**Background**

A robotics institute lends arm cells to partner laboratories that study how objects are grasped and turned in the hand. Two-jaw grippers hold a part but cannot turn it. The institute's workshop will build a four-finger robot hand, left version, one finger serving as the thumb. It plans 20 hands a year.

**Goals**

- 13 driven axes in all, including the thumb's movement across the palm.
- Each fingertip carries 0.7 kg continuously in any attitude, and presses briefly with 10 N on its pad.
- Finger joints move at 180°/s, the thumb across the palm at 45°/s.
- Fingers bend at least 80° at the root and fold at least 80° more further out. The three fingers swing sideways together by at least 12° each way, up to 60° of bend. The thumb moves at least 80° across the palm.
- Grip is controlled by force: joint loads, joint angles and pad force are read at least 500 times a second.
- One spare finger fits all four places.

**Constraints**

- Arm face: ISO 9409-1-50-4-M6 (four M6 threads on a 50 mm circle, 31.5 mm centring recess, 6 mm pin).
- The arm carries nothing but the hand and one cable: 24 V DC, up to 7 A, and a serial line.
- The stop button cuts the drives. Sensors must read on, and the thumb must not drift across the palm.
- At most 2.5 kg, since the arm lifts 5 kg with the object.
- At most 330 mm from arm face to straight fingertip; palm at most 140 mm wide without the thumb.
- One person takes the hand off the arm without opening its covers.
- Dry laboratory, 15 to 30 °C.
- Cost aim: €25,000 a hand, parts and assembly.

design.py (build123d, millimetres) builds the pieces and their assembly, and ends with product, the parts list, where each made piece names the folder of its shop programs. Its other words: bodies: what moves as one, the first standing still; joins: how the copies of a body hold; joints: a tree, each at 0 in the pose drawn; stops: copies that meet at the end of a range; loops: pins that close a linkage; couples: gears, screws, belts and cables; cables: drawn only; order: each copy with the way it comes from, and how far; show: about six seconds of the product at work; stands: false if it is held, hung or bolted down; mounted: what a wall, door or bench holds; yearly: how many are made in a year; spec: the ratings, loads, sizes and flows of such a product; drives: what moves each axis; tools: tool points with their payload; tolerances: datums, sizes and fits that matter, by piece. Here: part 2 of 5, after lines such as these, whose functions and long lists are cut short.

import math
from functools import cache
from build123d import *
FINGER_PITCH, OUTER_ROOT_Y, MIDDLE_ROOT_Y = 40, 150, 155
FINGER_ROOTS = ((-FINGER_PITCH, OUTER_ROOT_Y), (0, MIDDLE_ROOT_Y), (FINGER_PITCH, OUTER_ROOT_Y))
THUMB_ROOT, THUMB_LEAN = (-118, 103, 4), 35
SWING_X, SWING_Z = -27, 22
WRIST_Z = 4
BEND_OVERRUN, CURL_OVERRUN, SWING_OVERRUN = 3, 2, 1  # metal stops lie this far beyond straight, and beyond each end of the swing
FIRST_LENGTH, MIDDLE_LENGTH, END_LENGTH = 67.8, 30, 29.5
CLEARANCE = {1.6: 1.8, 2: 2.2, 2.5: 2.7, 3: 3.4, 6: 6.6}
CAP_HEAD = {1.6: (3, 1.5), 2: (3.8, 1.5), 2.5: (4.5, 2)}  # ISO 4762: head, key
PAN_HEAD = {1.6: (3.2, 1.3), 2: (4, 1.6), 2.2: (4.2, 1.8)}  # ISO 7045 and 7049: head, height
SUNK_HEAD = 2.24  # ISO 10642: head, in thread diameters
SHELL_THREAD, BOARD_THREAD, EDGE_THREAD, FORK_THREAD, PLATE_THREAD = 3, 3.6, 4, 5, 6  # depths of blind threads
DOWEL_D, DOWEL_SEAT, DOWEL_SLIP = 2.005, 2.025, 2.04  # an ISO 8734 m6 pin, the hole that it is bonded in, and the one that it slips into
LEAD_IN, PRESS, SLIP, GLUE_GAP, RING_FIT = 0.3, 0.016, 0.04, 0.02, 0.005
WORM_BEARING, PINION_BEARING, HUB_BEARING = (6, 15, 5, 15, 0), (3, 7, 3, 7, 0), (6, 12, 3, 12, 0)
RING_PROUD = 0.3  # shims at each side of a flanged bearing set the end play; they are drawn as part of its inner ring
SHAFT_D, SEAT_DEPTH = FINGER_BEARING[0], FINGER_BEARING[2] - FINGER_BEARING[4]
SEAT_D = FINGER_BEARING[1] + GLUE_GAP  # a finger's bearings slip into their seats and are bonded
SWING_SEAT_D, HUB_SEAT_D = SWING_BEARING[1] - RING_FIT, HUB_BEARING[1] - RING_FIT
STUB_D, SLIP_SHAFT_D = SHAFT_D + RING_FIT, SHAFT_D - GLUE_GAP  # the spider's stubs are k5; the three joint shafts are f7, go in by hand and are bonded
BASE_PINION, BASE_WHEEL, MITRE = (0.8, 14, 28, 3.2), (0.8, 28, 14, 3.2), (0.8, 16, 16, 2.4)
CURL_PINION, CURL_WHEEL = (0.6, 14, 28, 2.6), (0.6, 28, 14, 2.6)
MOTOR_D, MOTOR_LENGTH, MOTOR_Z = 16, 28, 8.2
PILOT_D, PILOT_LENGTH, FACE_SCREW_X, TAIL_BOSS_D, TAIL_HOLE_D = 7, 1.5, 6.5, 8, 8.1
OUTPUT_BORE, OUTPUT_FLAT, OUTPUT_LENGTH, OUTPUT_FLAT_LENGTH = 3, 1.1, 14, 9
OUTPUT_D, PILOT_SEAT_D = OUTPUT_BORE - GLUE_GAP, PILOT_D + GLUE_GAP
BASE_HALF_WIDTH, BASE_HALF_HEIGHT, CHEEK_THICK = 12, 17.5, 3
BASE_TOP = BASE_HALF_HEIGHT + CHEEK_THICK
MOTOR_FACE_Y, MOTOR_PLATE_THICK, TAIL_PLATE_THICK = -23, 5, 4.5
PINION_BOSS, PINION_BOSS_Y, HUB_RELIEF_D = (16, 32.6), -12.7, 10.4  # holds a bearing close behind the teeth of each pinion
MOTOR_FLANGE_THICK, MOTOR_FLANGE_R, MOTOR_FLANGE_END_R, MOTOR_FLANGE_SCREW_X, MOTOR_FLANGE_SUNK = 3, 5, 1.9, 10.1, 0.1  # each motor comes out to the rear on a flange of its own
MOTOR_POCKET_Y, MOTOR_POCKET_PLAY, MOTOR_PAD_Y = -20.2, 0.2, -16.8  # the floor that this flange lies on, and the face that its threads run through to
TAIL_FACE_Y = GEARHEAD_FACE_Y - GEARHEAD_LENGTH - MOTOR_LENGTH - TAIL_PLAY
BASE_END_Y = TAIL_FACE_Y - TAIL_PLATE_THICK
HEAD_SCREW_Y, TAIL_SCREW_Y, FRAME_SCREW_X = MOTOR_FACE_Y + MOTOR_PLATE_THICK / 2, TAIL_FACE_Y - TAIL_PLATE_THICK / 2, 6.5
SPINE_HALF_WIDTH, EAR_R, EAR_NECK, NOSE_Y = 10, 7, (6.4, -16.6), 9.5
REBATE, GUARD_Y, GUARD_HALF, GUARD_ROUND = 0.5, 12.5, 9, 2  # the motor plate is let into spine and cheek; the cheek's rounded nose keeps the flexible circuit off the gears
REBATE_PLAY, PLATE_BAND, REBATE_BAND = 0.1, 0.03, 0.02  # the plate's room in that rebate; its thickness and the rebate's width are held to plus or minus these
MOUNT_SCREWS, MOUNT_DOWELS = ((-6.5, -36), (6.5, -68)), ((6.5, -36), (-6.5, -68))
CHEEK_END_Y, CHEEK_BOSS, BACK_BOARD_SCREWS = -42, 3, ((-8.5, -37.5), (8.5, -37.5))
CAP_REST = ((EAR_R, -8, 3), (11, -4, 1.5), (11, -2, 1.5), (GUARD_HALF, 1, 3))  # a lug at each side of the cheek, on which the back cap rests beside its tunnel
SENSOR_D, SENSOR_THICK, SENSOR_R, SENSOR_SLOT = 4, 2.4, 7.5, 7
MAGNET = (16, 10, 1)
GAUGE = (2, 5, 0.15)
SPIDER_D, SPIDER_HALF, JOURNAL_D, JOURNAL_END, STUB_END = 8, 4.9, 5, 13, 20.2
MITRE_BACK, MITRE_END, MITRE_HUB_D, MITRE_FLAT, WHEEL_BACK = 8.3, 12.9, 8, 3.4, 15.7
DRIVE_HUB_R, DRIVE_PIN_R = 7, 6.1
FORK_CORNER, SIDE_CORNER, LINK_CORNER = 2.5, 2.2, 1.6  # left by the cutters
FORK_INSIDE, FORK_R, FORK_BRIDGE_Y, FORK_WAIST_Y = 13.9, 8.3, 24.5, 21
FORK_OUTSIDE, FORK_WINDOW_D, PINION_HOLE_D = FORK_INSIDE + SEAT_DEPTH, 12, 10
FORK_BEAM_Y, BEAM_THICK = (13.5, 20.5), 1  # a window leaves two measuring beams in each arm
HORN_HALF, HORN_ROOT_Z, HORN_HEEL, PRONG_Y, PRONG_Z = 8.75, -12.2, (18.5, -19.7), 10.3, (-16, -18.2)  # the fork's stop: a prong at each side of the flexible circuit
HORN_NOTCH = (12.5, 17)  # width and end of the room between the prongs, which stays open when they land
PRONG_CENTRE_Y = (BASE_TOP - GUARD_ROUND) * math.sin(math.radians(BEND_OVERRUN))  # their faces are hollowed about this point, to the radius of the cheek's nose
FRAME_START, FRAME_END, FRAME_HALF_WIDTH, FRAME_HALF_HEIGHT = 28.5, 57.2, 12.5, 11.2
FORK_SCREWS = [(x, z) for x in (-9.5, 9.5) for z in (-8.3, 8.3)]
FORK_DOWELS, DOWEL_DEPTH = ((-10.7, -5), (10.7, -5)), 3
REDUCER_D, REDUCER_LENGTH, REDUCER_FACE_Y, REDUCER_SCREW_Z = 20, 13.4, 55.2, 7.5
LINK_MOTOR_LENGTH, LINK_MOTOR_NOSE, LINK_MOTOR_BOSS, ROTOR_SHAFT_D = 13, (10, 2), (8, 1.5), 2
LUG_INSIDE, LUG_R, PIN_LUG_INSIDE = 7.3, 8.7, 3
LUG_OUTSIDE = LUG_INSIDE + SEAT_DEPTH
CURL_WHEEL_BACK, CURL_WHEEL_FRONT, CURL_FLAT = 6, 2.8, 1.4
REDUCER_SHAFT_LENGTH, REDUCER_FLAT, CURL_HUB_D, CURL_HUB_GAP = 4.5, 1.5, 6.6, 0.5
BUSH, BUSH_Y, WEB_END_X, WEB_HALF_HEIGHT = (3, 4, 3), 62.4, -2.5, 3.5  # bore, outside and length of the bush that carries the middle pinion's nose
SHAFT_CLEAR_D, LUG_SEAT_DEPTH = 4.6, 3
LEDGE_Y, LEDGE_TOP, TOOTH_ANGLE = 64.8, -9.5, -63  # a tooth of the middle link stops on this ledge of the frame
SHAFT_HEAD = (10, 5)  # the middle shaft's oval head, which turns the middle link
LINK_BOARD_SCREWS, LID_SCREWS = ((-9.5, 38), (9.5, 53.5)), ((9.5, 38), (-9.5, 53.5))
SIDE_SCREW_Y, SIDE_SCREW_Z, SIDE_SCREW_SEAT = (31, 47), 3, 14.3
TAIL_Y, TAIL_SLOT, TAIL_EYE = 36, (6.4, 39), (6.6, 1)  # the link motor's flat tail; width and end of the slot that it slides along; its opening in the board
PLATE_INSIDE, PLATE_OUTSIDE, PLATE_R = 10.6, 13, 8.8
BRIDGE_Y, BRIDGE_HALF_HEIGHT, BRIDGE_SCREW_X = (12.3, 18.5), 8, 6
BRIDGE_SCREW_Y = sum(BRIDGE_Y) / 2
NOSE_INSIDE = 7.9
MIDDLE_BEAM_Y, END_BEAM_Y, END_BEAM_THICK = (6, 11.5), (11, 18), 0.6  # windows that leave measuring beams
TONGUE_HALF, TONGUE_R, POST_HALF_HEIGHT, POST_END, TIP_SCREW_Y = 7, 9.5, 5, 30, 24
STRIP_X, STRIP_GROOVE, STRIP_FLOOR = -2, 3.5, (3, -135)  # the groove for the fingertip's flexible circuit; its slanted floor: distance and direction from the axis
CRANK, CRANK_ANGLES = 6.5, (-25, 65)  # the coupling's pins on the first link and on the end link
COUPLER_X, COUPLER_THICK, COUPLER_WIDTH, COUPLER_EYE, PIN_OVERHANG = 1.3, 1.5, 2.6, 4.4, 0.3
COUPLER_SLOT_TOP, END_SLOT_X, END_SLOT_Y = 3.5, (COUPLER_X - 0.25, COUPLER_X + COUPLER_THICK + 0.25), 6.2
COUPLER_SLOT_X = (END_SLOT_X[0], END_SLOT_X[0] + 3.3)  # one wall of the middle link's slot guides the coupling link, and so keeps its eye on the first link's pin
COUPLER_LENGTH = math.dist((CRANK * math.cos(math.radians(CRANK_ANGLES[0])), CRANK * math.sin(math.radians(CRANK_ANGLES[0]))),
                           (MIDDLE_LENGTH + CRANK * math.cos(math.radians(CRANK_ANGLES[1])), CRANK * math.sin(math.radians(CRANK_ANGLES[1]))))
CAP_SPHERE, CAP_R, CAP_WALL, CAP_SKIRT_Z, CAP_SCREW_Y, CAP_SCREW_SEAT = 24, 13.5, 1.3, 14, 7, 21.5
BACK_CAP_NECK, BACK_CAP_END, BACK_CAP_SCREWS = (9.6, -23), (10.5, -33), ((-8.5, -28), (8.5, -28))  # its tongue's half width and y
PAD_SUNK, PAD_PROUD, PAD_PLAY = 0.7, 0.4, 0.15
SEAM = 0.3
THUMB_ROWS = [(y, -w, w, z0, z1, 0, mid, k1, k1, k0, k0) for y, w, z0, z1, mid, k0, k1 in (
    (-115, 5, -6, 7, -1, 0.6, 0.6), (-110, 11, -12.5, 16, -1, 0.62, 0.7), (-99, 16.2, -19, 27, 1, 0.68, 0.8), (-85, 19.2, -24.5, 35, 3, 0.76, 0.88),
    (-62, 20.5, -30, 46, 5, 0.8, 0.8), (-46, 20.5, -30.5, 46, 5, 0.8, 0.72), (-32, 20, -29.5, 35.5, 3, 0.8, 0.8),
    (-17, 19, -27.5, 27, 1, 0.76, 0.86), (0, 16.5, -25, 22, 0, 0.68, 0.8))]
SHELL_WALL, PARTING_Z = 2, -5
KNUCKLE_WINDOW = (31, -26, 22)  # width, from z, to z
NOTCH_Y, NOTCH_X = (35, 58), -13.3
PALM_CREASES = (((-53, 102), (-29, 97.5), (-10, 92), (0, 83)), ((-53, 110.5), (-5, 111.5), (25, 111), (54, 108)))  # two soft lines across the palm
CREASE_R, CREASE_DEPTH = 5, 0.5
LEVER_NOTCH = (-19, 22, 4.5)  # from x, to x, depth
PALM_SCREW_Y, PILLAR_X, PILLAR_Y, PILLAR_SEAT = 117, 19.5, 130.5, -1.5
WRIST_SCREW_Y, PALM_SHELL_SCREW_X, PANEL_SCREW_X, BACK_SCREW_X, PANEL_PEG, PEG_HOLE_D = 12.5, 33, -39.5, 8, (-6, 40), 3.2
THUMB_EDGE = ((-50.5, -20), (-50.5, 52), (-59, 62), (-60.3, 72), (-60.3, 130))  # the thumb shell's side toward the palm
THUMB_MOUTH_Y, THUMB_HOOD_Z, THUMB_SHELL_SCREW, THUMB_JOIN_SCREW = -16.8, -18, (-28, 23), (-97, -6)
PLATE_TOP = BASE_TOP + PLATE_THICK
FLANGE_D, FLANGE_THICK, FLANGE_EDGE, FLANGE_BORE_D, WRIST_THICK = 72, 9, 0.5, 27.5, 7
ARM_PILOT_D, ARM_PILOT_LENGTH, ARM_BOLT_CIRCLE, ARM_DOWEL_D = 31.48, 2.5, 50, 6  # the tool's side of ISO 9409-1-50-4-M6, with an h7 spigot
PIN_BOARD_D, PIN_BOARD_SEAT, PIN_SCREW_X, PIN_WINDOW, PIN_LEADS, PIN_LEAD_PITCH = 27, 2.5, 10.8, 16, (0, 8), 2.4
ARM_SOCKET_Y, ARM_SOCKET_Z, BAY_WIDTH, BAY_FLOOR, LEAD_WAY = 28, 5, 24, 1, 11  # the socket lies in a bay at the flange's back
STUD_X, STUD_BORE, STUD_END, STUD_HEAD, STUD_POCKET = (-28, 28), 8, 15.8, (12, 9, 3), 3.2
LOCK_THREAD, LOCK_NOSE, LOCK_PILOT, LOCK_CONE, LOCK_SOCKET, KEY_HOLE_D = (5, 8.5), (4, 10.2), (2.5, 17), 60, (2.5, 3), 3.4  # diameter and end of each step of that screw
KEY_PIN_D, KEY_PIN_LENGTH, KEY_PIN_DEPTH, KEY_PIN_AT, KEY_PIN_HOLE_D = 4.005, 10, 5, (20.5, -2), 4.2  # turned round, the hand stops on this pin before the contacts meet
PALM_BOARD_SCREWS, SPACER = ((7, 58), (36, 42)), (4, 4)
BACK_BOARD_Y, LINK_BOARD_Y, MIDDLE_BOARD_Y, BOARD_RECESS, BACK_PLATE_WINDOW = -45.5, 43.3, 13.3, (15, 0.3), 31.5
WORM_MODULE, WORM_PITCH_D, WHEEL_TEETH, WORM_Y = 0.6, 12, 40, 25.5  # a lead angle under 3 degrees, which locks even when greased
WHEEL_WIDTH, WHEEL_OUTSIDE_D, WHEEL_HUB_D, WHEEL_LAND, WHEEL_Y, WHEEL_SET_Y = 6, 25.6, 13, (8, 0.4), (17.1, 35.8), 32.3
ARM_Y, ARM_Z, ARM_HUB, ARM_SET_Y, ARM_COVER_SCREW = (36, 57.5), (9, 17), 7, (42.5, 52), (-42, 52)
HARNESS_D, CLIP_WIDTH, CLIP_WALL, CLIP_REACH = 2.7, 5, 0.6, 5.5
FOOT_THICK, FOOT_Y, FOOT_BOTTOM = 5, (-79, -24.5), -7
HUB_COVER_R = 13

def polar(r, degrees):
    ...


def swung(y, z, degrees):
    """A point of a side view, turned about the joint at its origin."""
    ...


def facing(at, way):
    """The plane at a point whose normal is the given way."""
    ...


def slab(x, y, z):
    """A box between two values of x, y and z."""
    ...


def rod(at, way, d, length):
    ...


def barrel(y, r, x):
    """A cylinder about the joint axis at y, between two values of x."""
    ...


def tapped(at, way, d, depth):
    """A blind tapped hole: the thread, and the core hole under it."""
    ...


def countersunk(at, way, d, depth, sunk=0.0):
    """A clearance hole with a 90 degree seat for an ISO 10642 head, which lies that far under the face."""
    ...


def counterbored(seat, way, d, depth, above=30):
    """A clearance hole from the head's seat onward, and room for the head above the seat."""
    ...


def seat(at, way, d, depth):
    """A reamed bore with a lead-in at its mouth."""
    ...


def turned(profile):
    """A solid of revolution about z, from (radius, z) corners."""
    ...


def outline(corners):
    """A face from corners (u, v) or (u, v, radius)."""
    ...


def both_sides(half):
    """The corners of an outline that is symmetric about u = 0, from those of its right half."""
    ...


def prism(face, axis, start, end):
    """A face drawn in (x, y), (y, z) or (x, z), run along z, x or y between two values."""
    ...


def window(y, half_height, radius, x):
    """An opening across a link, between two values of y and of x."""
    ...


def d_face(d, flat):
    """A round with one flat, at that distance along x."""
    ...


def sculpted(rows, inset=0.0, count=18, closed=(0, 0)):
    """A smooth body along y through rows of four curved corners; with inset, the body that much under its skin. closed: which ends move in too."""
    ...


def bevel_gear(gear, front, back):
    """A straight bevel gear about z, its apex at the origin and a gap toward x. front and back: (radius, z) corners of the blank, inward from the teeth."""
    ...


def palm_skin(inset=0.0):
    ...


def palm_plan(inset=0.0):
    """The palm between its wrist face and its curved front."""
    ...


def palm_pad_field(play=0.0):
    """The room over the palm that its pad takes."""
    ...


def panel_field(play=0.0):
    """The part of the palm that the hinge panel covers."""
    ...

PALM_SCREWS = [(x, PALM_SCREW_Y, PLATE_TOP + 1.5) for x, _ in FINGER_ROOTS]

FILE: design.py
PALM_WRIST_SCREW, PANEL_SCREW = (PALM_SHELL_SCREW_X, WRIST_SCREW_Y, BASE_TOP + 2), (PANEL_SCREW_X, WRIST_SCREW_Y, BASE_TOP + 2)
BACK_SCREWS = [(x, WRIST_SCREW_Y, -BASE_TOP - 2) for x in (-BACK_SCREW_X, BACK_SCREW_X)]
PILLARS = [(x, PILLAR_Y, PILLAR_SEAT) for x in (-PILLAR_X, PILLAR_X)]


@cache
def palm_hull():
    """Palm shell, hinge panel and back shell, before they are parted."""
    width, low, high = KNUCKLE_WINDOW
    with BuildPart() as room:
        add(palm_skin(SHELL_WALL))
        add(palm_plan(SHELL_WALL - 0.4), mode=Mode.INTERSECT)
        bosses = [rod((x, y, PLATE_TOP), (0, 0, 1), 8, 20) for x, y, _ in PALM_SCREWS]
        bosses += [rod((x, y, BASE_TOP), (0, 0, 1), 6.2, 30) for x, y, _ in (PALM_WRIST_SCREW, PANEL_SCREW)]
        bosses += [rod((x, y, -BASE_TOP), (0, 0, -1), 6.6, 30) for x, y, _ in BACK_SCREWS]
        bosses += [rod((x, y, -40), (0, 0, 1), 7, 80) for x, y, _ in PILLARS]
        bosses += [rod((*PANEL_PEG, PLATE_TOP), (0, 0, 1), 5, 30)]
        add(bosses, mode=Mode.SUBTRACT)
    with BuildPart() as hull:
        add(palm_skin())
        add(palm_plan(), mode=Mode.INTERSECT)
        add(room.part, mode=Mode.SUBTRACT)
        add(rod((0, -1, WRIST_Z), (0, 1, 0), FLANGE_D + 0.8, FLANGE_THICK + 1.2), mode=Mode.SUBTRACT)
        for x, y in FINGER_ROOTS:
            add(prism(outline([(x - width / 2, low, 2), (x + width / 2, low, 2), (x + width / 2, high, 2), (x - width / 2, high, 2)]), "y", y - 26, y), mode=Mode.SUBTRACT)
    return hull.part


def palm_half():
    with BuildPart() as half:
        add(palm_hull())
        add(slab((-90, 90), (-10, 160), (-60, PARTING_Z + SEAM)), mode=Mode.SUBTRACT)
        add(slab((-FLANGE_D / 2 - 0.4, FLANGE_D / 2 + 0.4), (-1, FLANGE_THICK + 0.2), (PARTING_Z, WRIST_Z)), mode=Mode.SUBTRACT)  # so that it lifts off past the flange
        add(prism(outline([(LEVER_NOTCH[0] - 3, -1), (LEVER_NOTCH[1] + 3, -1), (LEVER_NOTCH[1], LEVER_NOTCH[2], 2), (LEVER_NOTCH[0], LEVER_NOTCH[2], 2)]), "z", 20, 50), mode=Mode.SUBTRACT)
    return half.part


def crease(points, steps=12):
    """A shallow round groove along the palm's skin, which runs out at both ends."""
    line, centres = Edge.make_spline([Vector(*point) for point in points]), []
    for i in range(steps + 1):
        at, normal = max(palm_skin().find_intersection_points(Axis(line @ (i / steps), (0, 0, 1))), key=lambda hit: hit[0].Z)
        centres.append(at + normal * (CREASE_R - (CREASE_DEPTH if 0 < i < steps else -0.2)))
    path = Edge.make_spline(centres)
    return Solid.sweep(Face(Wire.make_circle(CREASE_R, facing(path @ 0, path % 0))), path)


def make_palm_shell():
    with BuildPart() as shell:
        add(palm_half())
        add(panel_field(SEAM), mode=Mode.SUBTRACT)
        add(palm_pad_field(PAD_PLAY) - palm_skin(PAD_SUNK), mode=Mode.SUBTRACT)
        add([crease(points) for points in PALM_CREASES], mode=Mode.SUBTRACT)
        for side in (-1, 1):  # room for the palm plate's edges
            add(slab((side * (FINGER_PITCH + 4.5), side * (FINGER_PITCH + SPINE_HALF_WIDTH + 0.3)), (80, OUTER_ROOT_Y + MOTOR_FACE_Y - 0.7), (BASE_TOP, PLATE_TOP + 0.1)), mode=Mode.SUBTRACT)
        add([counterbored(at, (0, 0, -1), 2, 6) for at in (*PALM_SCREWS, PALM_WRIST_SCREW)], mode=Mode.SUBTRACT)
        add([rod((x, y, PARTING_Z - SEAM), (0, 0, 1), 6.6, 2) for x, y, _ in PILLARS])
        add([counterbored(at, (0, 0, -1), 2.2, 6, 40) for at in PILLARS], mode=Mode.SUBTRACT)
    return shell.part


def make_hinge_panel():
    with BuildPart() as panel:
        add(palm_half())
        add(panel_field(), mode=Mode.INTERSECT)
        add(slab((-70, NOTCH_X), (NOTCH_Y[0], NOTCH_Y[1] + 1), (PARTING_Z - 1, 50)), mode=Mode.SUBTRACT)
        add(rod((*PANEL_PEG, PLATE_TOP + 1), (0, 0, -1), PEG_HOLE_D - 0.3, 3.5))  # a peg into the palm plate
        add(counterbored(PANEL_SCREW, (0, 0, -1), 2, 6), mode=Mode.SUBTRACT)
        add(rod((SWING_X, WORM_Y - WHEEL_WIDTH / 2 - 1, SWING_Z), (0, 1, 0), WHEEL_OUTSIDE_D + 1.2, WHEEL_WIDTH + 2), mode=Mode.SUBTRACT)  # room for the worm wheel
    return panel.part


def make_back_shell():
    with BuildPart() as shell:
        add(palm_hull())
        add(slab((-90, 90), (-10, 160), (PARTING_Z - SEAM, 60)), mode=Mode.SUBTRACT)
        add([counterbored(at, (0, 0, 1), 2, 6) for at in BACK_SCREWS], mode=Mode.SUBTRACT)
        add([rod((x, WRIST_SCREW_Y, -BASE_TOP), (0, 0, -1), KEY_HOLE_D + 1, 20) for x in STUD_X], mode=Mode.SUBTRACT)  # for the key that locks the hand to its flange
        add(slab((-BAY_WIDTH / 2, BAY_WIDTH / 2), (-1, FLANGE_THICK + 0.6), (-60, -BASE_TOP)), mode=Mode.SUBTRACT)  # for the plug of the arm's cable
        add([rod((x, y, PARTING_Z), (0, 0, -1), 1.75, 9) for x, y, _ in PILLARS], mode=Mode.SUBTRACT)
    return shell.part


def make_palm_pad():
    with BuildPart() as pad:
        add(palm_skin(-PAD_PROUD))
        add(palm_pad_field(), mode=Mode.INTERSECT)
        add(palm_skin(PAD_SUNK), mode=Mode.SUBTRACT)
    return pad.part


# Thumb shells

THUMB_BASE = Pos(*THUMB_ROOT) * Rot(0, 0, THUMB_LEAN) * Rot(0, 90, 0)  # a finger's frame, within the hand's


def on_thumb(x, y, z):
    """A point of the thumb's base unit, in the hand's frame."""
    return tuple((THUMB_BASE * Pos(x, y, z)).position)


THUMB_SCREW_AT, THUMB_JOIN_AT = on_thumb(0, *THUMB_SHELL_SCREW)[:2], on_thumb(0, *THUMB_JOIN_SCREW)[:2]
THUMB_PARTING = THUMB_ROOT[2] - 1


@cache
def thumb_hull():
    """Both thumb shells, before they are parted."""
    beside = lambda inset: prism(outline([*[(x - inset, y + inset / 3) for x, y in THUMB_EDGE], (-170, 130), (-170, -20)]), "z", -40, 40)
    mouth = [(THUMB_MOUTH_Y, 50), (THUMB_MOUTH_Y, -6, 12), (4, THUMB_HOOD_Z - 3), (10, THUMB_HOOD_Z - 3), (10, 50)]
    with BuildPart() as room:
        add(THUMB_BASE * sculpted(THUMB_ROWS, SHELL_WALL, 18, closed=(1, 0)))
        add(beside(SHELL_WALL - 0.4), mode=Mode.INTERSECT)
        add([rod((*THUMB_SCREW_AT, ARM_Z[1]), (0, 0, 1), 6.4, 20), rod((*THUMB_SCREW_AT, FOOT_BOTTOM), (0, 0, -1), 6.4, 20), rod((*THUMB_JOIN_AT, -30), (0, 0, 1), 7.5, 60)], mode=Mode.SUBTRACT)
    with BuildPart() as hull:
        add(THUMB_BASE * sculpted(THUMB_ROWS, 0, 18))
        add(beside(0), mode=Mode.INTERSECT)
        add(THUMB_BASE * prism(outline(mouth), "x", -30, 30), mode=Mode.SUBTRACT)
        add(THUMB_BASE * slab((-30, 30), (THUMB_ROWS[-1][0] - 1, 20), (-40, 0)), mode=Mode.SUBTRACT)
        add(room.part, mode=Mode.SUBTRACT)
        add(THUMB_BASE * rod((0, 0, 0), (0, 0, -1), 2 * CAP_R + 1, 40), mode=Mode.SUBTRACT)  # the back cap stands in this scoop
        add(slab((-63, -40), (NOTCH_Y[0] - 5, NOTCH_Y[1] + 9), (FOOT_BOTTOM - 0.4, ARM_Z[1] + 0.4)), mode=Mode.SUBTRACT)  # for the arm and the harness
    return hull.part


THUMB_SCREWS = [((*THUMB_SCREW_AT, ARM_Z[1] + 1.5), (0, 0, -1)), ((*THUMB_SCREW_AT, FOOT_BOTTOM - 1.5), (0, 0, 1))]
THUMB_JOIN_SEAT = (*THUMB_JOIN_AT, THUMB_PARTING - 3.5)


def make_thumb_shell():
    with BuildPart() as shell:
        add(thumb_hull())
        add(slab((-170, 0), (-20, 140), (-40, THUMB_PARTING)), mode=Mode.SUBTRACT)
        add(counterbored(*THUMB_SCREWS[0], 2, 3), mode=Mode.SUBTRACT)
        add(rod((*THUMB_JOIN_AT, THUMB_PARTING), (0, 0, 1), 1.75, 8), mode=Mode.SUBTRACT)
    return shell.part


def make_thumb_back_shell():
    with BuildPart() as shell:
        add(thumb_hull())
        add(slab((-170, 0), (-20, 140), (THUMB_PARTING, 40)), mode=Mode.SUBTRACT)
        add([counterbored(*THUMB_SCREWS[1], 2, 3), counterbored(THUMB_JOIN_SEAT, (0, 0, 1), 2.2, 5)], mode=Mode.SUBTRACT)
    return shell.part


ARM_COVER_SEAT = (*ARM_COVER_SCREW, ARM_Z[1] + 2)


def make_arm_cover():
    top, edge, seam_x = SWING_Z + HUB_COVER_R, THUMB_EDGE[0][0] + 1, SWING_X - 4
    with BuildPart() as cover:
        add(prism(outline([(seam_x, top), (edge, top, 11), (edge, ARM_Z[1] + 3), (edge + 2, ARM_Z[1] + 3), (edge + 2, top - 2, 9), (seam_x, top - 2)]), "y", NOTCH_Y[0] + 0.6, NOTCH_Y[1] - 0.6))
        with BuildSketch() as hub:
            with BuildLine():
                Polyline((SWING_X, top), (seam_x + 0.5, top), (seam_x + 0.25, top - 0.5), (seam_x - 1, top - 0.5), (seam_x - 1, top - 2), (SWING_X, top - 2))
                RadiusArc((SWING_X, top - 2), (SWING_X + HUB_COVER_R - 2, SWING_Z), HUB_COVER_R - 2)
                Line((SWING_X + HUB_COVER_R - 2, SWING_Z), (SWING_X + HUB_COVER_R, SWING_Z))
                RadiusArc((SWING_X, top), (SWING_X + HUB_COVER_R, SWING_Z), HUB_COVER_R)
            make_face()
        add(prism(hub.face(), "y", NOTCH_Y[0] + 5, NOTCH_Y[1] - 3))
        add(rod((*ARM_COVER_SCREW, ARM_Z[1]), (0, 0, 1), 6.4, top - ARM_Z[1] - 3.2))
        add(slab((SWING_X - ARM_HUB - 2, SWING_X - ARM_HUB), (NOTCH_Y[0] + 3, NOTCH_Y[1] - 2), (ARM_Z[1] + 2, top - 1)))  # rib against the arm's hub
        add(counterbored(ARM_COVER_SEAT, (0, 0, -1), 2, 3), mode=Mode.SUBTRACT)
    return cover.part


# Standard parts


def make_cap_screw(d, length):
    head, key = CAP_HEAD[d]
    with BuildPart() as screw:
        add(turned([(0, -length), (0.38 * d, -length), (d / 2, 0.12 * d - length), (d / 2, 0), (head / 2, 0), (head / 2, 0.9 * d), (head / 2 - 0.1 * d, d), (0, d)]))
        with BuildSketch(Plane.XY.offset(d)):
            RegularPolygon(key / 2, 6, major_radius=False)
        extrude(amount=-0.55 * d, mode=Mode.SUBTRACT)
    return screw.part


def make_sunk_screw(d, length):
    head = SUNK_HEAD * d / 2
    with BuildPart() as screw:
        add(turned([(0, -length), (0.4 * d, -length), (d / 2, 0.1 * d - length), (d / 2, d / 2 - head), (head, 0), (0, 0)]))
        with BuildSketch():
            RegularPolygon(0.32 * d, 6, major_radius=False)
        extrude(amount=-0.45 * d, mode=Mode.SUBTRACT)
    return screw.part


def make_pan_screw(d, length, point=0.12):
    head, height = PAN_HEAD[d]
    with BuildPart() as screw:
        add(turned([(0, -length), (d * max(0.5 - point, 0.1), -length), (d / 2, point * d - length), (d / 2, 0), (head / 2, 0), (head / 2, 0.45 * height), (0.3 * head, height), (0, height)]))
        with BuildSketch(Plane.XY.offset(height)):
            Rectangle(head / 2, d / 5)
            Rectangle(d / 5, head / 2)
        extrude(amount=-0.55 * height, mode=Mode.SUBTRACT)
    return screw.part


def make_set_screw(d, length):
    with BuildPart() as screw:
        add(turned([(0, -length), (0.38 * d, -length), (d / 2, 0.12 * d - length), (d / 2, 0), (0, 0)]))
        with BuildSketch():
            RegularPolygon(0.23 * d, 6, major_radius=False)
        extrude(amount=-0.5 * d, mode=Mode.SUBTRACT)
    return screw.part


def pin(d, length, edge):
    return turned([(0, 0), (d / 2 - edge, 0), (d / 2, edge), (d / 2, length - edge), (d / 2 - edge, length), (0, length)])


def tube(outside, bore, start, end):
    return turned([(bore / 2, start), (outside / 2, start), (outside / 2, end), (bore / 2, end)])


def make_dowel(d, length):
    return pin(d, length, d / 10)


def ring_split(bearing):
    """The diameter at which a bearing's two rings are drawn to meet."""
    return bearing[0] + (bearing[1] - bearing[0]) / 3


def make_outer_ring(bearing):
    """The flange lies on z = 0, and the ring reaches down into its seat."""
    _, outside, width, flange, lip = bearing
    inside = ring_split(bearing) / 2 + 0.03
    collar = [(outside / 2, 0), (flange / 2, 0), (flange / 2, lip)] if lip else [(outside / 2, 0)]
    return turned([(inside, lip - width), (outside / 2 - 0.15, lip - width), (outside / 2, lip - width + 0.15), *collar, (inside, lip)])


def make_inner_ring(bearing):
    bore, _, width, _, lip = bearing
    proud = RING_PROUD if lip else 0
    return tube(ring_split(bearing), bore, lip - width - proud, lip + proud)


def make_magnet():
    return tube(MAGNET[0], MAGNET[1], 0, MAGNET[2])


def make_hall_sensor():
    return pin(SENSOR_D, SENSOR_THICK, 0.2)


def make_gauge():
    with BuildPart() as gauge:
        Box(*GAUGE, align=(Align.CENTER, Align.CENTER, Align.MIN))
    return gauge.part


def make_clip():
    """A P-clip on z = 0, about its screw; the loop's axis lies along x."""
    r = HARNESS_D / 2 + CLIP_WALL
    with BuildPart() as clip:
        with BuildSketch(Plane.YZ):
            with Locations((-CLIP_REACH, r)):
                Circle(r)
            Polygon((-CLIP_REACH, 0), (CLIP_WIDTH / 2, 0), (CLIP_WIDTH / 2, 2 * CLIP_WALL), (-CLIP_REACH, 2 * CLIP_WALL), align=None)
            with Locations((-CLIP_REACH, r)):
                Circle(HARNESS_D / 2, mode=Mode.SUBTRACT)
        extrude(amount=CLIP_WIDTH / 2, both=True)
        Hole(CLEARANCE[2] / 2)
    return clip.part


def make_spacer():
    return tube(SPACER[0], CLEARANCE[2], 0, SPACER[1])


# Geared motors: the mounting face is z = 0, and the shaft points up


def make_motor():
    """Its face lies on the gearhead's back, at z = 0."""
    r = MOTOR_D / 2
    return turned([(0, 0), (r, 0), (r, 0.5 - MOTOR_LENGTH), (r - 0.5, -MOTOR_LENGTH), (TAIL_BOSS_D / 2, -MOTOR_LENGTH), (TAIL_BOSS_D / 2, -MOTOR_LENGTH - 1.5), (0, -MOTOR_LENGTH - 1.5)])


def make_gearhead(length):
    r, bore = MOTOR_D / 2, OUTPUT_D / 2 + 0.02
    with BuildPart() as gearhead:
        add(turned([(0, -length), (r, -length), (r, -0.3), (r - 0.3, 0), (PILOT_D / 2 - 0.01, 0), (PILOT_D / 2 - 0.01, PILOT_LENGTH), (bore, PILOT_LENGTH), (bore, -8), (0, -8)]))
        add([rod((x, 0, 0), (0, 0, -1), 2, 4.5) for x in (-FACE_SCREW_X, FACE_SCREW_X)], mode=Mode.SUBTRACT)
    return gearhead.part


def make_output_shaft():
    with BuildPart() as shaft:
        add(Pos(0, 0, -8) * pin(OUTPUT_D, OUTPUT_LENGTH + 8, 0.2))
        add(slab((OUTPUT_FLAT - GLUE_GAP / 2, 3), (-3, 3), (OUTPUT_LENGTH - OUTPUT_FLAT_LENGTH, OUTPUT_LENGTH + 1)), mode=Mode.SUBTRACT)
    return shaft.part


# The first link's drive: the reducer's face is z = 0

CUP_R, CUP_WALL, CUP_DEPTH = 6.6, 0.25, (3.4, 11)


def make_reducer_housing():
    """Circular spline and output bearing in one case."""
    r, (nose, nose_length) = REDUCER_D / 2 - 0.01, LINK_MOTOR_NOSE
    back = -REDUCER_LENGTH
    with BuildPart() as housing:
        add(turned([(SHAFT_D / 2 + 0.02, 0), (r - 0.3, 0), (r, -0.3), (r, back), (nose / 2, back), (nose / 2, back + nose_length), (CUP_R + 0.03, back + nose_length),
                    (CUP_R + 0.03, -8), (CUP_R + 0.5, -8), (CUP_R + 0.5, -4.2), (5.5, -4.2), (5.5, -CUP_DEPTH[0]), (SHAFT_D / 2 + 0.02, -CUP_DEPTH[0])]))
        add([rod((x, 0, 0), (0, 0, -1), 1.6, 3.2) for x in (-REDUCER_SCREW_Z, REDUCER_SCREW_Z)], mode=Mode.SUBTRACT)
    return housing.part


def make_flexspline():
    top, rim = -CUP_DEPTH[0], -CUP_DEPTH[1]
    with BuildPart() as cup:
        add(turned([(0, REDUCER_SHAFT_LENGTH), (SLIP_SHAFT_D / 2, REDUCER_SHAFT_LENGTH), (SLIP_SHAFT_D / 2, top), (3.5, top), (3.5, top - 1.1), (CUP_R, top - 1.1), (CUP_R, rim),
                    (CUP_R - CUP_WALL, rim), (CUP_R - CUP_WALL, top - 1.4), (0, top - 1.4)]))
        add(slab((REDUCER_FLAT - GLUE_GAP / 2, 3), (-3, 3), (CURL_HUB_GAP, REDUCER_SHAFT_LENGTH)), mode=Mode.SUBTRACT)
    return cup.part


def make_wave_generator():
    return tube(2 * (CUP_R - CUP_WALL) - 0.06, ROTOR_SHAFT_D, -CUP_DEPTH[1], -CUP_DEPTH[1] + 2.6)


def make_link_motor():
    r, (nose, nose_length), (boss, boss_length), bore = REDUCER_D / 2 - 0.05, LINK_MOTOR_NOSE, LINK_MOTOR_BOSS, ROTOR_SHAFT_D / 2 + 0.02
    face, back = -REDUCER_LENGTH, -REDUCER_LENGTH - LINK_MOTOR_LENGTH
    return turned([(bore, face + nose_length), (nose / 2, face + nose_length), (nose / 2, face), (r, face), (r, back + 0.5), (r - 0.5, back), (boss / 2, back), (boss / 2, back - boss_length),
                   (bore, back - boss_length), (bore, back + 1.5), (5.8, back + 1.5), (5.8, face - 1.5), (bore, face - 1.5)])


def make_link_rotor():
    face, back, r = -REDUCER_LENGTH, -REDUCER_LENGTH - LINK_MOTOR_LENGTH, ROTOR_SHAFT_D / 2
    return turned([(0, -CUP_DEPTH[1] + 2.6), (r, -CUP_DEPTH[1] + 2.6), (r, face - 1.55), (5.5, face - 1.55), (5.5, back + 1.55), (r, back + 1.55), (r, back - 1), (0, back - 1)])


# Bevel gears, each about its apex


def keyed(gear, d, flat, start=0):
    with BuildPart() as piece:
        add(gear)
        add(prism(d_face(d, flat), "z", start, 20), mode=Mode.SUBTRACT)
    return piece.part


PINION_END = -MOTOR_FACE_Y - MOTOR_PLATE_THICK - 0.3


def make_base_pinion():
    """Its hub runs in a ball bearing, and a collar gives that the thrust."""
    hub, collar = (HUB_BEARING[0] - GLUE_GAP) / 2, 3.7
    return keyed(bevel_gear(BASE_PINION, [(0, None)], [(collar, -PINION_BOSS_Y - 0.5), (collar, -PINION_BOSS_Y), (hub, -PINION_BOSS_Y), (hub, PINION_END), (0, PINION_END)]), OUTPUT_BORE, OUTPUT_FLAT)


def make_base_wheel():
    back, hub = WHEEL_BACK - MOTOR_Z, MITRE_BACK - MOTOR_Z
    bore, floor = SEAT_D / 2, MITRE_END - MOTOR_Z
    with BuildPart() as wheel:
        add(bevel_gear(BASE_WHEEL, [(5.5, None), (5.5, hub), (0, hub)], [(bore, back), (bore, floor), (0, floor)]))
        add(prism(Rot(0, 0, 180 / MITRE[1]) * d_face(MITRE_HUB_D, MITRE_FLAT), "z", 0, floor), mode=Mode.SUBTRACT)
    return wheel.part


def make_mitre_gear():
    """Its hub and flat are a press fit in the large bevel."""
    bore, hub = JOURNAL_D / 2 + 0.015, (MITRE_HUB_D + PRESS) / 2
    with BuildPart() as gear:
        add(bevel_gear(MITRE, [(bore, None)], [(hub, MITRE_BACK), (hub, MITRE_END - LEAD_IN), (hub - LEAD_IN, MITRE_END), (bore, MITRE_END)]))
        add(slab((MITRE_FLAT + PRESS / 2, 5), (-5, 5), (MITRE_BACK, MITRE_END + 1)), mode=Mode.SUBTRACT)
    return gear.part

def make_driven_gear():
    bore = SLIP_SHAFT_D / 2 + 0.02
    with BuildPart() as gear:
        add(bevel_gear(MITRE, [(bore, None)], [(DRIVE_HUB_R, MITRE_BACK), (DRIVE_HUB_R, FORK_INSIDE), (2.9, FORK_INSIDE), (2.9, FORK_INSIDE - 0.5), (bore, FORK_INSIDE - 0.5)]))
        with BuildSketch(Plane.XY.offset(FORK_INSIDE)):  # the fork's drive pins are bonded in these notches
            with PolarLocations(DRIVE_PIN_R + 1, 2, start_angle=90):
                SlotCenterToCenter(2, DOWEL_SEAT)
        extrude(amount=-4, mode=Mode.SUBTRACT)
    return gear.part


CURL_PINION_END = FIRST_LENGTH - REDUCER_FACE_Y - CURL_HUB_GAP


def make_curl_pinion():
    """It is carried at both ends: its hub on the reducer's shaft, and its nose in a bush."""
    nose, tip, hub = (BUSH[0] - SLIP) / 2, FIRST_LENGTH - BUSH_Y - BUSH[2], CURL_HUB_D / 2
    gear = bevel_gear(CURL_PINION, [(nose, None), (nose, tip + LEAD_IN), (nose - LEAD_IN, tip), (0, tip)], [(hub, 9.2), (hub, CURL_PINION_END), (0, CURL_PINION_END)])
    return keyed(gear, SHAFT_D, REDUCER_FLAT, FIRST_LENGTH - REDUCER_FACE_Y - REDUCER_SHAFT_LENGTH)


def make_pinion_bush():
    bore, outside, length = BUSH
    return tube(outside - GLUE_GAP, bore, 0, length)


def make_curl_wheel():
    ring = LUG_INSIDE - RING_PROUD
    return keyed(bevel_gear(CURL_WHEEL, [(3.8, None), (3.8, CURL_WHEEL_FRONT), (0, CURL_WHEEL_FRONT)], [(MAGNET[1] / 2 - 0.02, CURL_WHEEL_BACK), (MAGNET[1] / 2 - 0.02, ring - 0.4), (2.65, ring - 0.4), (2.65, ring), (0, ring)]), SHAFT_D, CURL_FLAT + GLUE_GAP / 2)


# Base unit


def base_plate(front, thick, half_height):
    """A cross plate of the base, with the tapped holes in its edges."""
    middle = front - thick / 2
    with BuildPart() as plate:
        add(prism(outline([(x * BASE_HALF_WIDTH, z * half_height, 1) for x, z in ((-1, -1), (1, -1), (1, 1), (-1, 1))]), "y", front - thick, front))
        for side in (-1, 1):
            add([tapped((x, middle, side * half_height), (0, 0, -side), 2, EDGE_THREAD + half_height - BASE_HALF_HEIGHT) for x in (-FRAME_SCREW_X, FRAME_SCREW_X)], mode=Mode.SUBTRACT)
            add(tapped((side * BASE_HALF_WIDTH, middle, 0), (-side, 0, 0), 2, EDGE_THREAD), mode=Mode.SUBTRACT)
    return plate.part


def motor_flange_face(play=0.0):
    """A lozenge with round ends."""
    r, end = MOTOR_FLANGE_R + play, MOTOR_FLANGE_END_R + play
    slant = math.degrees(math.acos((r - end) / MOTOR_FLANGE_SCREW_X))
    (x0, y0), (x1, y1) = polar(r, slant), polar(end, slant)
    with BuildSketch() as lozenge:
        Circle(r)
        with GridLocations(2 * MOTOR_FLANGE_SCREW_X, 0, 2, 1):
            Circle(end)
        add(outline(both_sides([(x0, -y0), (MOTOR_FLANGE_SCREW_X + x1, -y1), (MOTOR_FLANGE_SCREW_X + x1, y1), (x0, y0)])))
    return lozenge.face()


def make_motor_flange():
    """Its face on the motor plate is z = 0. One bore takes the gearhead's pilot and the pinion's rear bearing, which is the flange's own pilot."""
    with BuildPart() as flange:
        extrude(motor_flange_face(), MOTOR_FLANGE_THICK)
        add([seat((0, 0, z), (0, 0, way), PILOT_SEAT_D, MOTOR_FLANGE_THICK) for z, way in ((0, 1), (MOTOR_FLANGE_THICK, -1))], mode=Mode.SUBTRACT)
        add([countersunk((x, 0, 0), (0, 0, 1), 2, MOTOR_FLANGE_THICK, MOTOR_FLANGE_SUNK) for x in (-FACE_SCREW_X, FACE_SCREW_X)], mode=Mode.SUBTRACT)
        with GridLocations(2 * MOTOR_FLANGE_SCREW_X, 0, 2, 1):
            Hole(CLEARANCE[1.6] / 2)
    return flange.part


MOTOR_FLANGE_SCREWS = [(x, z) for z in (-MOTOR_Z, MOTOR_Z) for x in (-MOTOR_FLANGE_SCREW_X, MOTOR_FLANGE_SCREW_X)]


def make_motor_plate():
    face, (width, height), mouth = MOTOR_FACE_Y + MOTOR_PLATE_THICK, PINION_BOSS, MOTOR_FLANGE_END_R + MOTOR_POCKET_PLAY
    with BuildPart() as plate:
        add(base_plate(face, MOTOR_PLATE_THICK, BASE_HALF_HEIGHT + REBATE))
        for half, front in ((BASE_HALF_WIDTH, MOTOR_PAD_Y), (width / 2, PINION_BOSS_Y)):
            add(prism(outline(both_sides([(half, -height / 2, 3), (half, height / 2, 3)])), "y", face, front))
        for z in (-MOTOR_Z, MOTOR_Z):
            add(prism(Pos(0, z) * motor_flange_face(MOTOR_POCKET_PLAY), "y", MOTOR_FACE_Y, MOTOR_POCKET_Y), mode=Mode.SUBTRACT)
            add(slab((-BASE_HALF_WIDTH, BASE_HALF_WIDTH), (MOTOR_FACE_Y, MOTOR_POCKET_Y), (z - mouth, z + mouth)), mode=Mode.SUBTRACT)
            add(seat((0, MOTOR_POCKET_Y, z), (0, 1, 0), PILOT_SEAT_D, MOTOR_PLATE_THICK), mode=Mode.SUBTRACT)  # the pinion's rear bearing slips in here
            add([seat((0, PINION_BOSS_Y, z), (0, -1, 0), HUB_SEAT_D, HUB_BEARING[2]), rod((0, face, z), (0, 1, 0), HUB_RELIEF_D, PINION_BOSS_Y - face)], mode=Mode.SUBTRACT)
        add([rod((x, MOTOR_PAD_Y, z), (0, -1, 0), 1.6, MOTOR_PLATE_THICK) for x, z in MOTOR_FLANGE_SCREWS], mode=Mode.SUBTRACT)
    return plate.part


def make_tail_plate():
    with BuildPart() as plate:
        add(base_plate(TAIL_FACE_Y, TAIL_PLATE_THICK, BASE_HALF_HEIGHT))
        add([seat((0, TAIL_FACE_Y, z), (0, -1, 0), TAIL_HOLE_D, TAIL_PLATE_THICK) for z in (-MOTOR_Z, MOTOR_Z)], mode=Mode.SUBTRACT)
    return plate.part


REBATE_Y = (MOTOR_FACE_Y - REBATE_PLAY / 2, MOTOR_FACE_Y + MOTOR_PLATE_THICK + REBATE_PLAY / 2)


def ear_plate(end, nose):
    """A plate that carries one end of the spider; its inner face is z = 0. nose: the corners of its front."""
    with BuildPart() as plate:
        add(prism(outline(both_sides([(SPINE_HALF_WIDTH, end, 1.5), (SPINE_HALF_WIDTH, EAR_NECK[1] - 2.4, 2), (*EAR_NECK, 3), *nose])), "z", 0, CHEEK_THICK))
        add(seat((0, 0, 0), (0, 0, 1), SEAT_D, CHEEK_THICK), mode=Mode.SUBTRACT)
        add(slab((-BASE_HALF_WIDTH, BASE_HALF_WIDTH), REBATE_Y, (0, REBATE)), mode=Mode.SUBTRACT)
        with BuildSketch():  # takes the Hall sensor and its leads
            with Locations((0, -SENSOR_R - SENSOR_SLOT / 2)):
                SlotCenterToCenter(SENSOR_SLOT, SENSOR_D + 0.1, rotation=90)
        extrude(amount=CHEEK_THICK, mode=Mode.SUBTRACT)
        add([countersunk((x, HEAD_SCREW_Y, CHEEK_THICK), (0, 0, -1), 2, CHEEK_THICK) for x in (-FRAME_SCREW_X, FRAME_SCREW_X)], mode=Mode.SUBTRACT)
    return plate.part


def make_spine():
    with BuildPart() as spine:
        add(ear_plate(BASE_END_Y, [(EAR_R, -1, 8), (EAR_R - 0.6, NOSE_Y - 4.5, 4), (2.5, NOSE_Y, 3)]))
        add([countersunk((x, TAIL_SCREW_Y, CHEEK_THICK), (0, 0, -1), 2, CHEEK_THICK) for x in (-FRAME_SCREW_X, FRAME_SCREW_X)], mode=Mode.SUBTRACT)
        for places, d in ((MOUNT_SCREWS, 2.5), (MOUNT_DOWELS, DOWEL_SEAT), ([(0, CAP_SCREW_Y)], 1.6)):
            with Locations(*places):
                Hole(d / 2)
    return spine.part


def make_back_cheek():
    with BuildPart() as cheek:
        add(ear_plate(CHEEK_END_Y, [*CAP_REST, (GUARD_HALF, GUARD_Y + 1)]))
        with BuildSketch(Plane.XZ):  # the nose is round about the spread axis, so the fork's stop meets it at every spread
            add(outline([(GUARD_Y, -1), (GUARD_Y + 5, -1), (GUARD_Y + 5, CHEEK_THICK + 1), (GUARD_Y - 3, CHEEK_THICK + 1), (GUARD_Y - 3, CHEEK_THICK), (GUARD_Y, CHEEK_THICK, GUARD_ROUND)]))
        revolve(axis=Axis.Z, revolution_arc=180, mode=Mode.SUBTRACT)
        with BuildSketch():
            with Locations(*BACK_BOARD_SCREWS):
                Circle(2.6)
        extrude(amount=CHEEK_THICK + CHEEK_BOSS)
        for places, d in ((BACK_BOARD_SCREWS, 2), (BACK_CAP_SCREWS, 1.6)):
            with Locations(*places):
                Hole(d / 2)
    return cheek.part


SPIDER_PROFILE = [(SPIDER_D / 2, SPIDER_HALF - 0.2), (SPIDER_D / 2 - 0.2, SPIDER_HALF), (JOURNAL_D / 2, SPIDER_HALF), (JOURNAL_D / 2, JOURNAL_END), (STUB_D / 2, JOURNAL_END),
                  (STUB_D / 2, STUB_END - LEAD_IN), (SHAFT_D / 2 - LEAD_IN, STUB_END), (0, STUB_END)]


def make_spider():
    with BuildPart() as spider:
        add(turned([*[(r, -z) for r, z in reversed(SPIDER_PROFILE)], *SPIDER_PROFILE]))
        add(seat((SPIDER_D / 2, 0, 0), (-1, 0, 0), SHAFT_D, SPIDER_D), mode=Mode.SUBTRACT)
    return spider.part


SLEEVE_LENGTH, SLEEVE_BORE = JOURNAL_END - SPIDER_D / 2, SHAFT_D


def make_sleeve():
    return tube(JOURNAL_D, SLEEVE_BORE, 0, SLEEVE_LENGTH)


# Links


def make_fork():
    """The base joint's torque sensor: the beams above and below each window carry the gauges."""
    plan = both_sides([(FRAME_HALF_WIDTH + 1, FRAME_START, 1), (FORK_OUTSIDE, FORK_WAIST_Y, 3), (FORK_OUTSIDE, -FORK_R - 1), (FORK_INSIDE, -FORK_R - 1), (FORK_INSIDE, FORK_BRIDGE_Y, FORK_CORNER)])
    horn = [(FORK_BRIDGE_Y, HORN_ROOT_Z, SIDE_CORNER), *[(PRONG_Y, z) for z in PRONG_Z], (*HORN_HEEL, 6), (FRAME_START, HORN_ROOT_Z), (FRAME_START, 12)]
    with BuildPart() as fork:
        add(prism(outline(plan), "z", -FRAME_HALF_HEIGHT, FRAME_HALF_HEIGHT))
        with BuildSketch(Plane.XY.offset(-FRAME_HALF_HEIGHT)):
            add(outline(both_sides([(HORN_HALF, PRONG_Y), (HORN_HALF, FRAME_START)])))
            with Locations((0, PRONG_CENTRE_Y)):
                Circle(GUARD_Y, mode=Mode.SUBTRACT)
            add(outline(both_sides([(HORN_NOTCH[0] / 2, 0), (HORN_NOTCH[0] / 2, HORN_NOTCH[1], SIDE_CORNER)])), mode=Mode.SUBTRACT)
        extrude(amount=FRAME_HALF_HEIGHT - BASE_TOP)
        with BuildSketch(Plane.YZ) as side_view:
            Circle(FORK_R)
            add(outline([(0, -FORK_R), (FORK_BRIDGE_Y, -FORK_R, SIDE_CORNER), *horn, (FORK_BRIDGE_Y, 12), (FORK_BRIDGE_Y, FORK_R, SIDE_CORNER), (0, FORK_R)]))
        extrude(side_view.sketch, 20, both=True, mode=Mode.INTERSECT)
        add(window(FORK_BEAM_Y, FORK_R - BEAM_THICK, SIDE_CORNER, (-20, 20)), mode=Mode.SUBTRACT)
        add([seat((x, 0, 0), (-1, 0, 0), SEAT_D, SEAT_DEPTH) for x in (FORK_OUTSIDE, -FORK_INSIDE)], mode=Mode.SUBTRACT)
        add([barrel(y, DOWEL_SEAT / 2, (0, 20)) for y in (-DRIVE_PIN_R, DRIVE_PIN_R)], mode=Mode.SUBTRACT)
        add(rod((0, FRAME_START, 0), (0, -1, 0), FORK_WINDOW_D, 6), mode=Mode.SUBTRACT)
        add([rod((x, FRAME_START, z), (0, -1, 0), CLEARANCE[2], FRAME_START - FORK_BRIDGE_Y) for x, z in FORK_SCREWS], mode=Mode.SUBTRACT)
        add([rod((x, FRAME_START, z), (0, -1, 0), DOWEL_SLIP, 6) for x, z in FORK_DOWELS], mode=Mode.SUBTRACT)
    return fork.part


FIRST_PIN = polar(CRANK, CRANK_ANGLES[0])
END_PIN = polar(CRANK, CRANK_ANGLES[1])


def make_first_frame():
    front, shoulder, web_end, bottom = FIRST_LENGTH + LUG_R + 1, FRAME_END - 1.5, BUSH_Y + BUSH[2], -FRAME_HALF_HEIGHT
    plan = [(-FRAME_HALF_WIDTH, FRAME_START), (FRAME_HALF_WIDTH, FRAME_START), (FRAME_HALF_WIDTH, shoulder), (LUG_OUTSIDE, shoulder), (LUG_OUTSIDE, front), (PIN_LUG_INSIDE, front),
            (PIN_LUG_INSIDE, BUSH_Y), (LUG_INSIDE - 1.5, BUSH_Y, LINK_CORNER), (LUG_INSIDE - 1.5, FRAME_END, LINK_CORNER), (-LUG_INSIDE, FRAME_END, LINK_CORNER), (-LUG_INSIDE, front), (-LUG_OUTSIDE, front),
            (-LUG_OUTSIDE, shoulder), (-FRAME_HALF_WIDTH, shoulder)]
    rim_y, rim_z = polar(LUG_R, TOOTH_ANGLE)
    with BuildPart(mode=Mode.PRIVATE) as lugs:
        with BuildSketch(Plane.YZ) as side_view:
            with Locations((FIRST_LENGTH, 0)):
                Circle(LUG_R)
            add(outline([(20, -12), (FRAME_END, -12), (FRAME_END, -LUG_R, SIDE_CORNER), (FIRST_LENGTH, -LUG_R), (FIRST_LENGTH, LUG_R), (FRAME_END, LUG_R, SIDE_CORNER), (FRAME_END, 12), (20, 12)]))
        extrude(side_view.sketch, 20, both=True)
        add(prism(outline([(shoulder, bottom), (LEDGE_Y, bottom), (FIRST_LENGTH + rim_y, rim_z), (shoulder, 0)]), "x", 0, 20))  # the deeper lug backs the ledge
    with BuildPart() as frame:
        add(prism(outline(plan), "z", bottom, FRAME_HALF_HEIGHT))
        add(lugs.part, mode=Mode.INTERSECT)
        add(prism(outline([(shoulder - 1, bottom), (LEDGE_Y, bottom), (LEDGE_Y, LEDGE_TOP), (shoulder, LEDGE_TOP, SIDE_CORNER), (shoulder, 0), (shoulder - 1, 0)]), "x", LUG_OUTSIDE, FRAME_HALF_WIDTH))
        add(prism(outline([(WEB_END_X, BUSH_Y), (LUG_INSIDE, BUSH_Y), (LUG_INSIDE, FIRST_LENGTH), (PIN_LUG_INSIDE, FIRST_LENGTH), (PIN_LUG_INSIDE, web_end, LINK_CORNER), (WEB_END_X, web_end)]),
                  "z", -WEB_HALF_HEIGHT, WEB_HALF_HEIGHT))
        add(rod((0, BUSH_Y, 0), (0, 1, 0), BUSH[1], BUSH[2] + 1), mode=Mode.SUBTRACT)
        add(seat((0, FRAME_START, 0), (0, 1, 0), REDUCER_D, REDUCER_FACE_Y - FRAME_START), mode=Mode.SUBTRACT)
        add(rod((0, REDUCER_FACE_Y, 0), (0, 1, 0), PINION_HOLE_D, FRAME_END - REDUCER_FACE_Y + 0.2), mode=Mode.SUBTRACT)
        add([rod((0, REDUCER_FACE_Y, z), (0, 1, 0), CLEARANCE[1.6], FRAME_END - REDUCER_FACE_Y) for z in (-REDUCER_SCREW_Z, REDUCER_SCREW_Z)], mode=Mode.SUBTRACT)
        add([seat((side * LUG_OUTSIDE, FIRST_LENGTH, 0), (-side, 0, 0), SEAT_D, LUG_SEAT_DEPTH) for side in (-1, 1)], mode=Mode.SUBTRACT)
        add(barrel(FIRST_LENGTH, SHAFT_CLEAR_D / 2, (0, 20)), mode=Mode.SUBTRACT)
        add(rod((0, FIRST_LENGTH + FIRST_PIN[0], FIRST_PIN[1]), (1, 0, 0), DOWEL_SEAT, 20), mode=Mode.SUBTRACT)
        add(rod((1 - LUG_INSIDE, FIRST_LENGTH - SENSOR_R, 0), (-1, 0, 0), SENSOR_D + 0.1, 10), mode=Mode.SUBTRACT)
        add([tapped((x, FRAME_START, z), (0, 1, 0), 2, FORK_THREAD) for x, z in FORK_SCREWS], mode=Mode.SUBTRACT)
        add([rod((x, FRAME_START, z), (0, 1, 0), DOWEL_SEAT, DOWEL_DEPTH) for x, z in FORK_DOWELS], mode=Mode.SUBTRACT)
        add([tapped((x, y, -FRAME_HALF_HEIGHT), (0, 0, 1), 1.6, BOARD_THREAD) for x, y in (*LINK_BOARD_SCREWS, *LID_SCREWS)], mode=Mode.SUBTRACT)
        add([rod((side * FRAME_HALF_WIDTH, y, SIDE_SCREW_Z), (-side, 0, 0), 1.6, 4) for side in (-1, 1) for y in SIDE_SCREW_Y], mode=Mode.SUBTRACT)
        add(prism(outline(both_sides([(TAIL_SLOT[0] / 2, FRAME_START - 1), (TAIL_SLOT[0] / 2, TAIL_SLOT[1], LINK_CORNER)])), "z", bottom, 0), mode=Mode.SUBTRACT)
        add(slab((-BOARD_RECESS[0] / 2, BOARD_RECESS[0] / 2), (FRAME_START, FIRST_LENGTH), (-FRAME_HALF_HEIGHT, BOARD_RECESS[1] - FRAME_HALF_HEIGHT)), mode=Mode.SUBTRACT)  # clears the board's vias
    return frame.part


def make_middle_shaft():
    """Along z from the side of the large bevel. A flat takes that gear's torque, and the oval head gives it to the link."""
    with BuildPart() as shaft:
        add(pin(SLIP_SHAFT_D, 2 * PLATE_OUTSIDE, LEAD_IN))
        with BuildSketch(Plane.XY.offset(2 * PLATE_OUTSIDE)):
            SlotOverall(*SHAFT_HEAD, rotation=90)
        extrude(amount=PLATE_INSIDE - PLATE_OUTSIDE)
        add(slab((CURL_FLAT, 3), (-3, 3), (-1, PLATE_OUTSIDE - CURL_WHEEL_FRONT)), mode=Mode.SUBTRACT)
    return shaft.part


def make_middle_link():
    """The middle joint's torque sensor: its moment passes through the beams above and below each window."""
    nose_outside, front = NOSE_INSIDE + SEAT_DEPTH, MIDDLE_LENGTH + PLATE_R + 1
    half = [(NOSE_INSIDE, BRIDGE_Y[1], LINK_CORNER), (NOSE_INSIDE, front), (nose_outside, front), (nose_outside, BRIDGE_Y[1] + 1, 3), (PLATE_OUTSIDE, BRIDGE_Y[0] + 0.7, 2), (PLATE_OUTSIDE, -PLATE_R - 1),
            (PLATE_INSIDE, -PLATE_R - 1), (PLATE_INSIDE, BRIDGE_Y[0], LINK_CORNER)]
    root, point = (swung(LEDGE_Y - FIRST_LENGTH, z, CURL_OVERRUN) for z in (0, -FRAME_HALF_HEIGHT))
    with BuildSketch() as toothed:
        Circle(PLATE_R)
        add(outline([root, point, polar(PLATE_R, TOOTH_ANGLE)]))
        fillet(toothed.vertices().sort_by_distance((point[0], -PLATE_R, 0))[0], LINK_CORNER)
    with BuildPart() as link:
        add(prism(outline(both_sides(half)), "z", -PLATE_R, PLATE_R))
        with BuildSketch(Plane.YZ) as side_view:
            with Locations((0, 0), (MIDDLE_LENGTH, 0)):
                Circle(PLATE_R)
            Rectangle(MIDDLE_LENGTH, 2 * BRIDGE_HALF_HEIGHT, align=(Align.MIN, Align.CENTER))
        extrude(side_view.sketch, 20, both=True, mode=Mode.INTERSECT)
        add(prism(toothed.face(), "x", PLATE_INSIDE, PLATE_OUTSIDE))
        add(window(MIDDLE_BEAM_Y, BRIDGE_HALF_HEIGHT - BEAM_THICK, LINK_CORNER, (-20, 20)), mode=Mode.SUBTRACT)
        add(slab(COUPLER_SLOT_X, (BRIDGE_Y[0] - 1, BRIDGE_Y[1] + 1), (-10, COUPLER_SLOT_TOP)), mode=Mode.SUBTRACT)  # the coupling link passes here
        add([seat((side * NOSE_INSIDE, MIDDLE_LENGTH, 0), (side, 0, 0), SEAT_D, SEAT_DEPTH + 1) for side in (-1, 1)], mode=Mode.SUBTRACT)
        add(barrel(0, SHAFT_D / 2, (-20, 0)), mode=Mode.SUBTRACT)
        with BuildSketch(Plane.YZ) as pocket:  # for the shaft's head
            SlotOverall(SHAFT_HEAD[0] + SLIP, SHAFT_HEAD[1] + SLIP)
        extrude(pocket.sketch, PLATE_OUTSIDE, mode=Mode.SUBTRACT)
        for side in (-1, 1):
            add([tapped((x, BRIDGE_SCREW_Y, side * BRIDGE_HALF_HEIGHT), (0, 0, -side), 1.6, BOARD_THREAD) for x in (-BRIDGE_SCREW_X, BRIDGE_SCREW_X)], mode=Mode.SUBTRACT)
    return link.part


STRIP_SIDES = (STRIP_X - STRIP_GROOVE / 2, STRIP_X + STRIP_GROOVE / 2)


def make_end_link():
    """Its post is the fingertip's force sensor, a pair of parallel beams."""
    reach, slant = STRIP_FLOOR
    with BuildPart() as link:
        with BuildSketch(Plane.YZ) as side_view:
            Circle(TONGUE_R)
            with Locations((POST_END / 2, 0)):
                RectangleRounded(POST_END, 2 * POST_HALF_HEIGHT, 1)
            fillet([v for v in side_view.vertices() if abs(math.hypot(v.X, v.Y) - TONGUE_R) < 0.01 and v.X > 0], SIDE_CORNER)
        extrude(amount=TONGUE_HALF, both=True)
        add(slab(END_SLOT_X, (-12, END_SLOT_Y), (-12, 12)), mode=Mode.SUBTRACT)  # the coupling link lies in this slot
        add(slab(STRIP_SIDES, (-12, 12), (-12, -POST_HALF_HEIGHT)), mode=Mode.SUBTRACT)
        add(Rot(slant, 0, 0) * slab(STRIP_SIDES, (reach, 12), (-12, 12)), mode=Mode.SUBTRACT)
        add(window(END_BEAM_Y, POST_HALF_HEIGHT - END_BEAM_THICK, LINK_CORNER, (-10, 10)), mode=Mode.SUBTRACT)
        add(seat((TONGUE_HALF, 0, 0), (-1, 0, 0), SHAFT_D, 2 * TONGUE_HALF), mode=Mode.SUBTRACT)
        add(rod((-10, *END_PIN), (1, 0, 0), DOWEL_SEAT, 20), mode=Mode.SUBTRACT)
        add(tapped((0, TIP_SCREW_Y, -POST_HALF_HEIGHT), (0, 0, 1), 2, FORK_THREAD), mode=Mode.SUBTRACT)
    return link.part


def make_coupling_link():
    with BuildPart() as link:
        with BuildSketch() as blank:
            with Locations((0, 0), (COUPLER_LENGTH, 0)):
                Circle(COUPLER_EYE / 2)
            Rectangle(COUPLER_LENGTH, COUPLER_WIDTH, align=(Align.MIN, Align.CENTER))
            fillet([v for v in blank.vertices() if abs(abs(v.Y) - COUPLER_WIDTH / 2) < 0.01], 2)
        extrude(amount=COUPLER_THICK)
        with Locations((0, 0), (COUPLER_LENGTH, 0)):
            Hole(DOWEL_SLIP / 2)
    return link.part


# Palm frame and wrist


ARM_SCREWS = [polar(ARM_BOLT_CIRCLE / 2, 45 + 90 * i) for i in range(4)]


KEY_PIN_ON_FLANGE, PIN_BOARD_HOLES = (KEY_PIN_AT[0], WRIST_Z - KEY_PIN_AT[1]), [(x, 0) for x in (-PIN_SCREW_X, PIN_SCREW_X)]
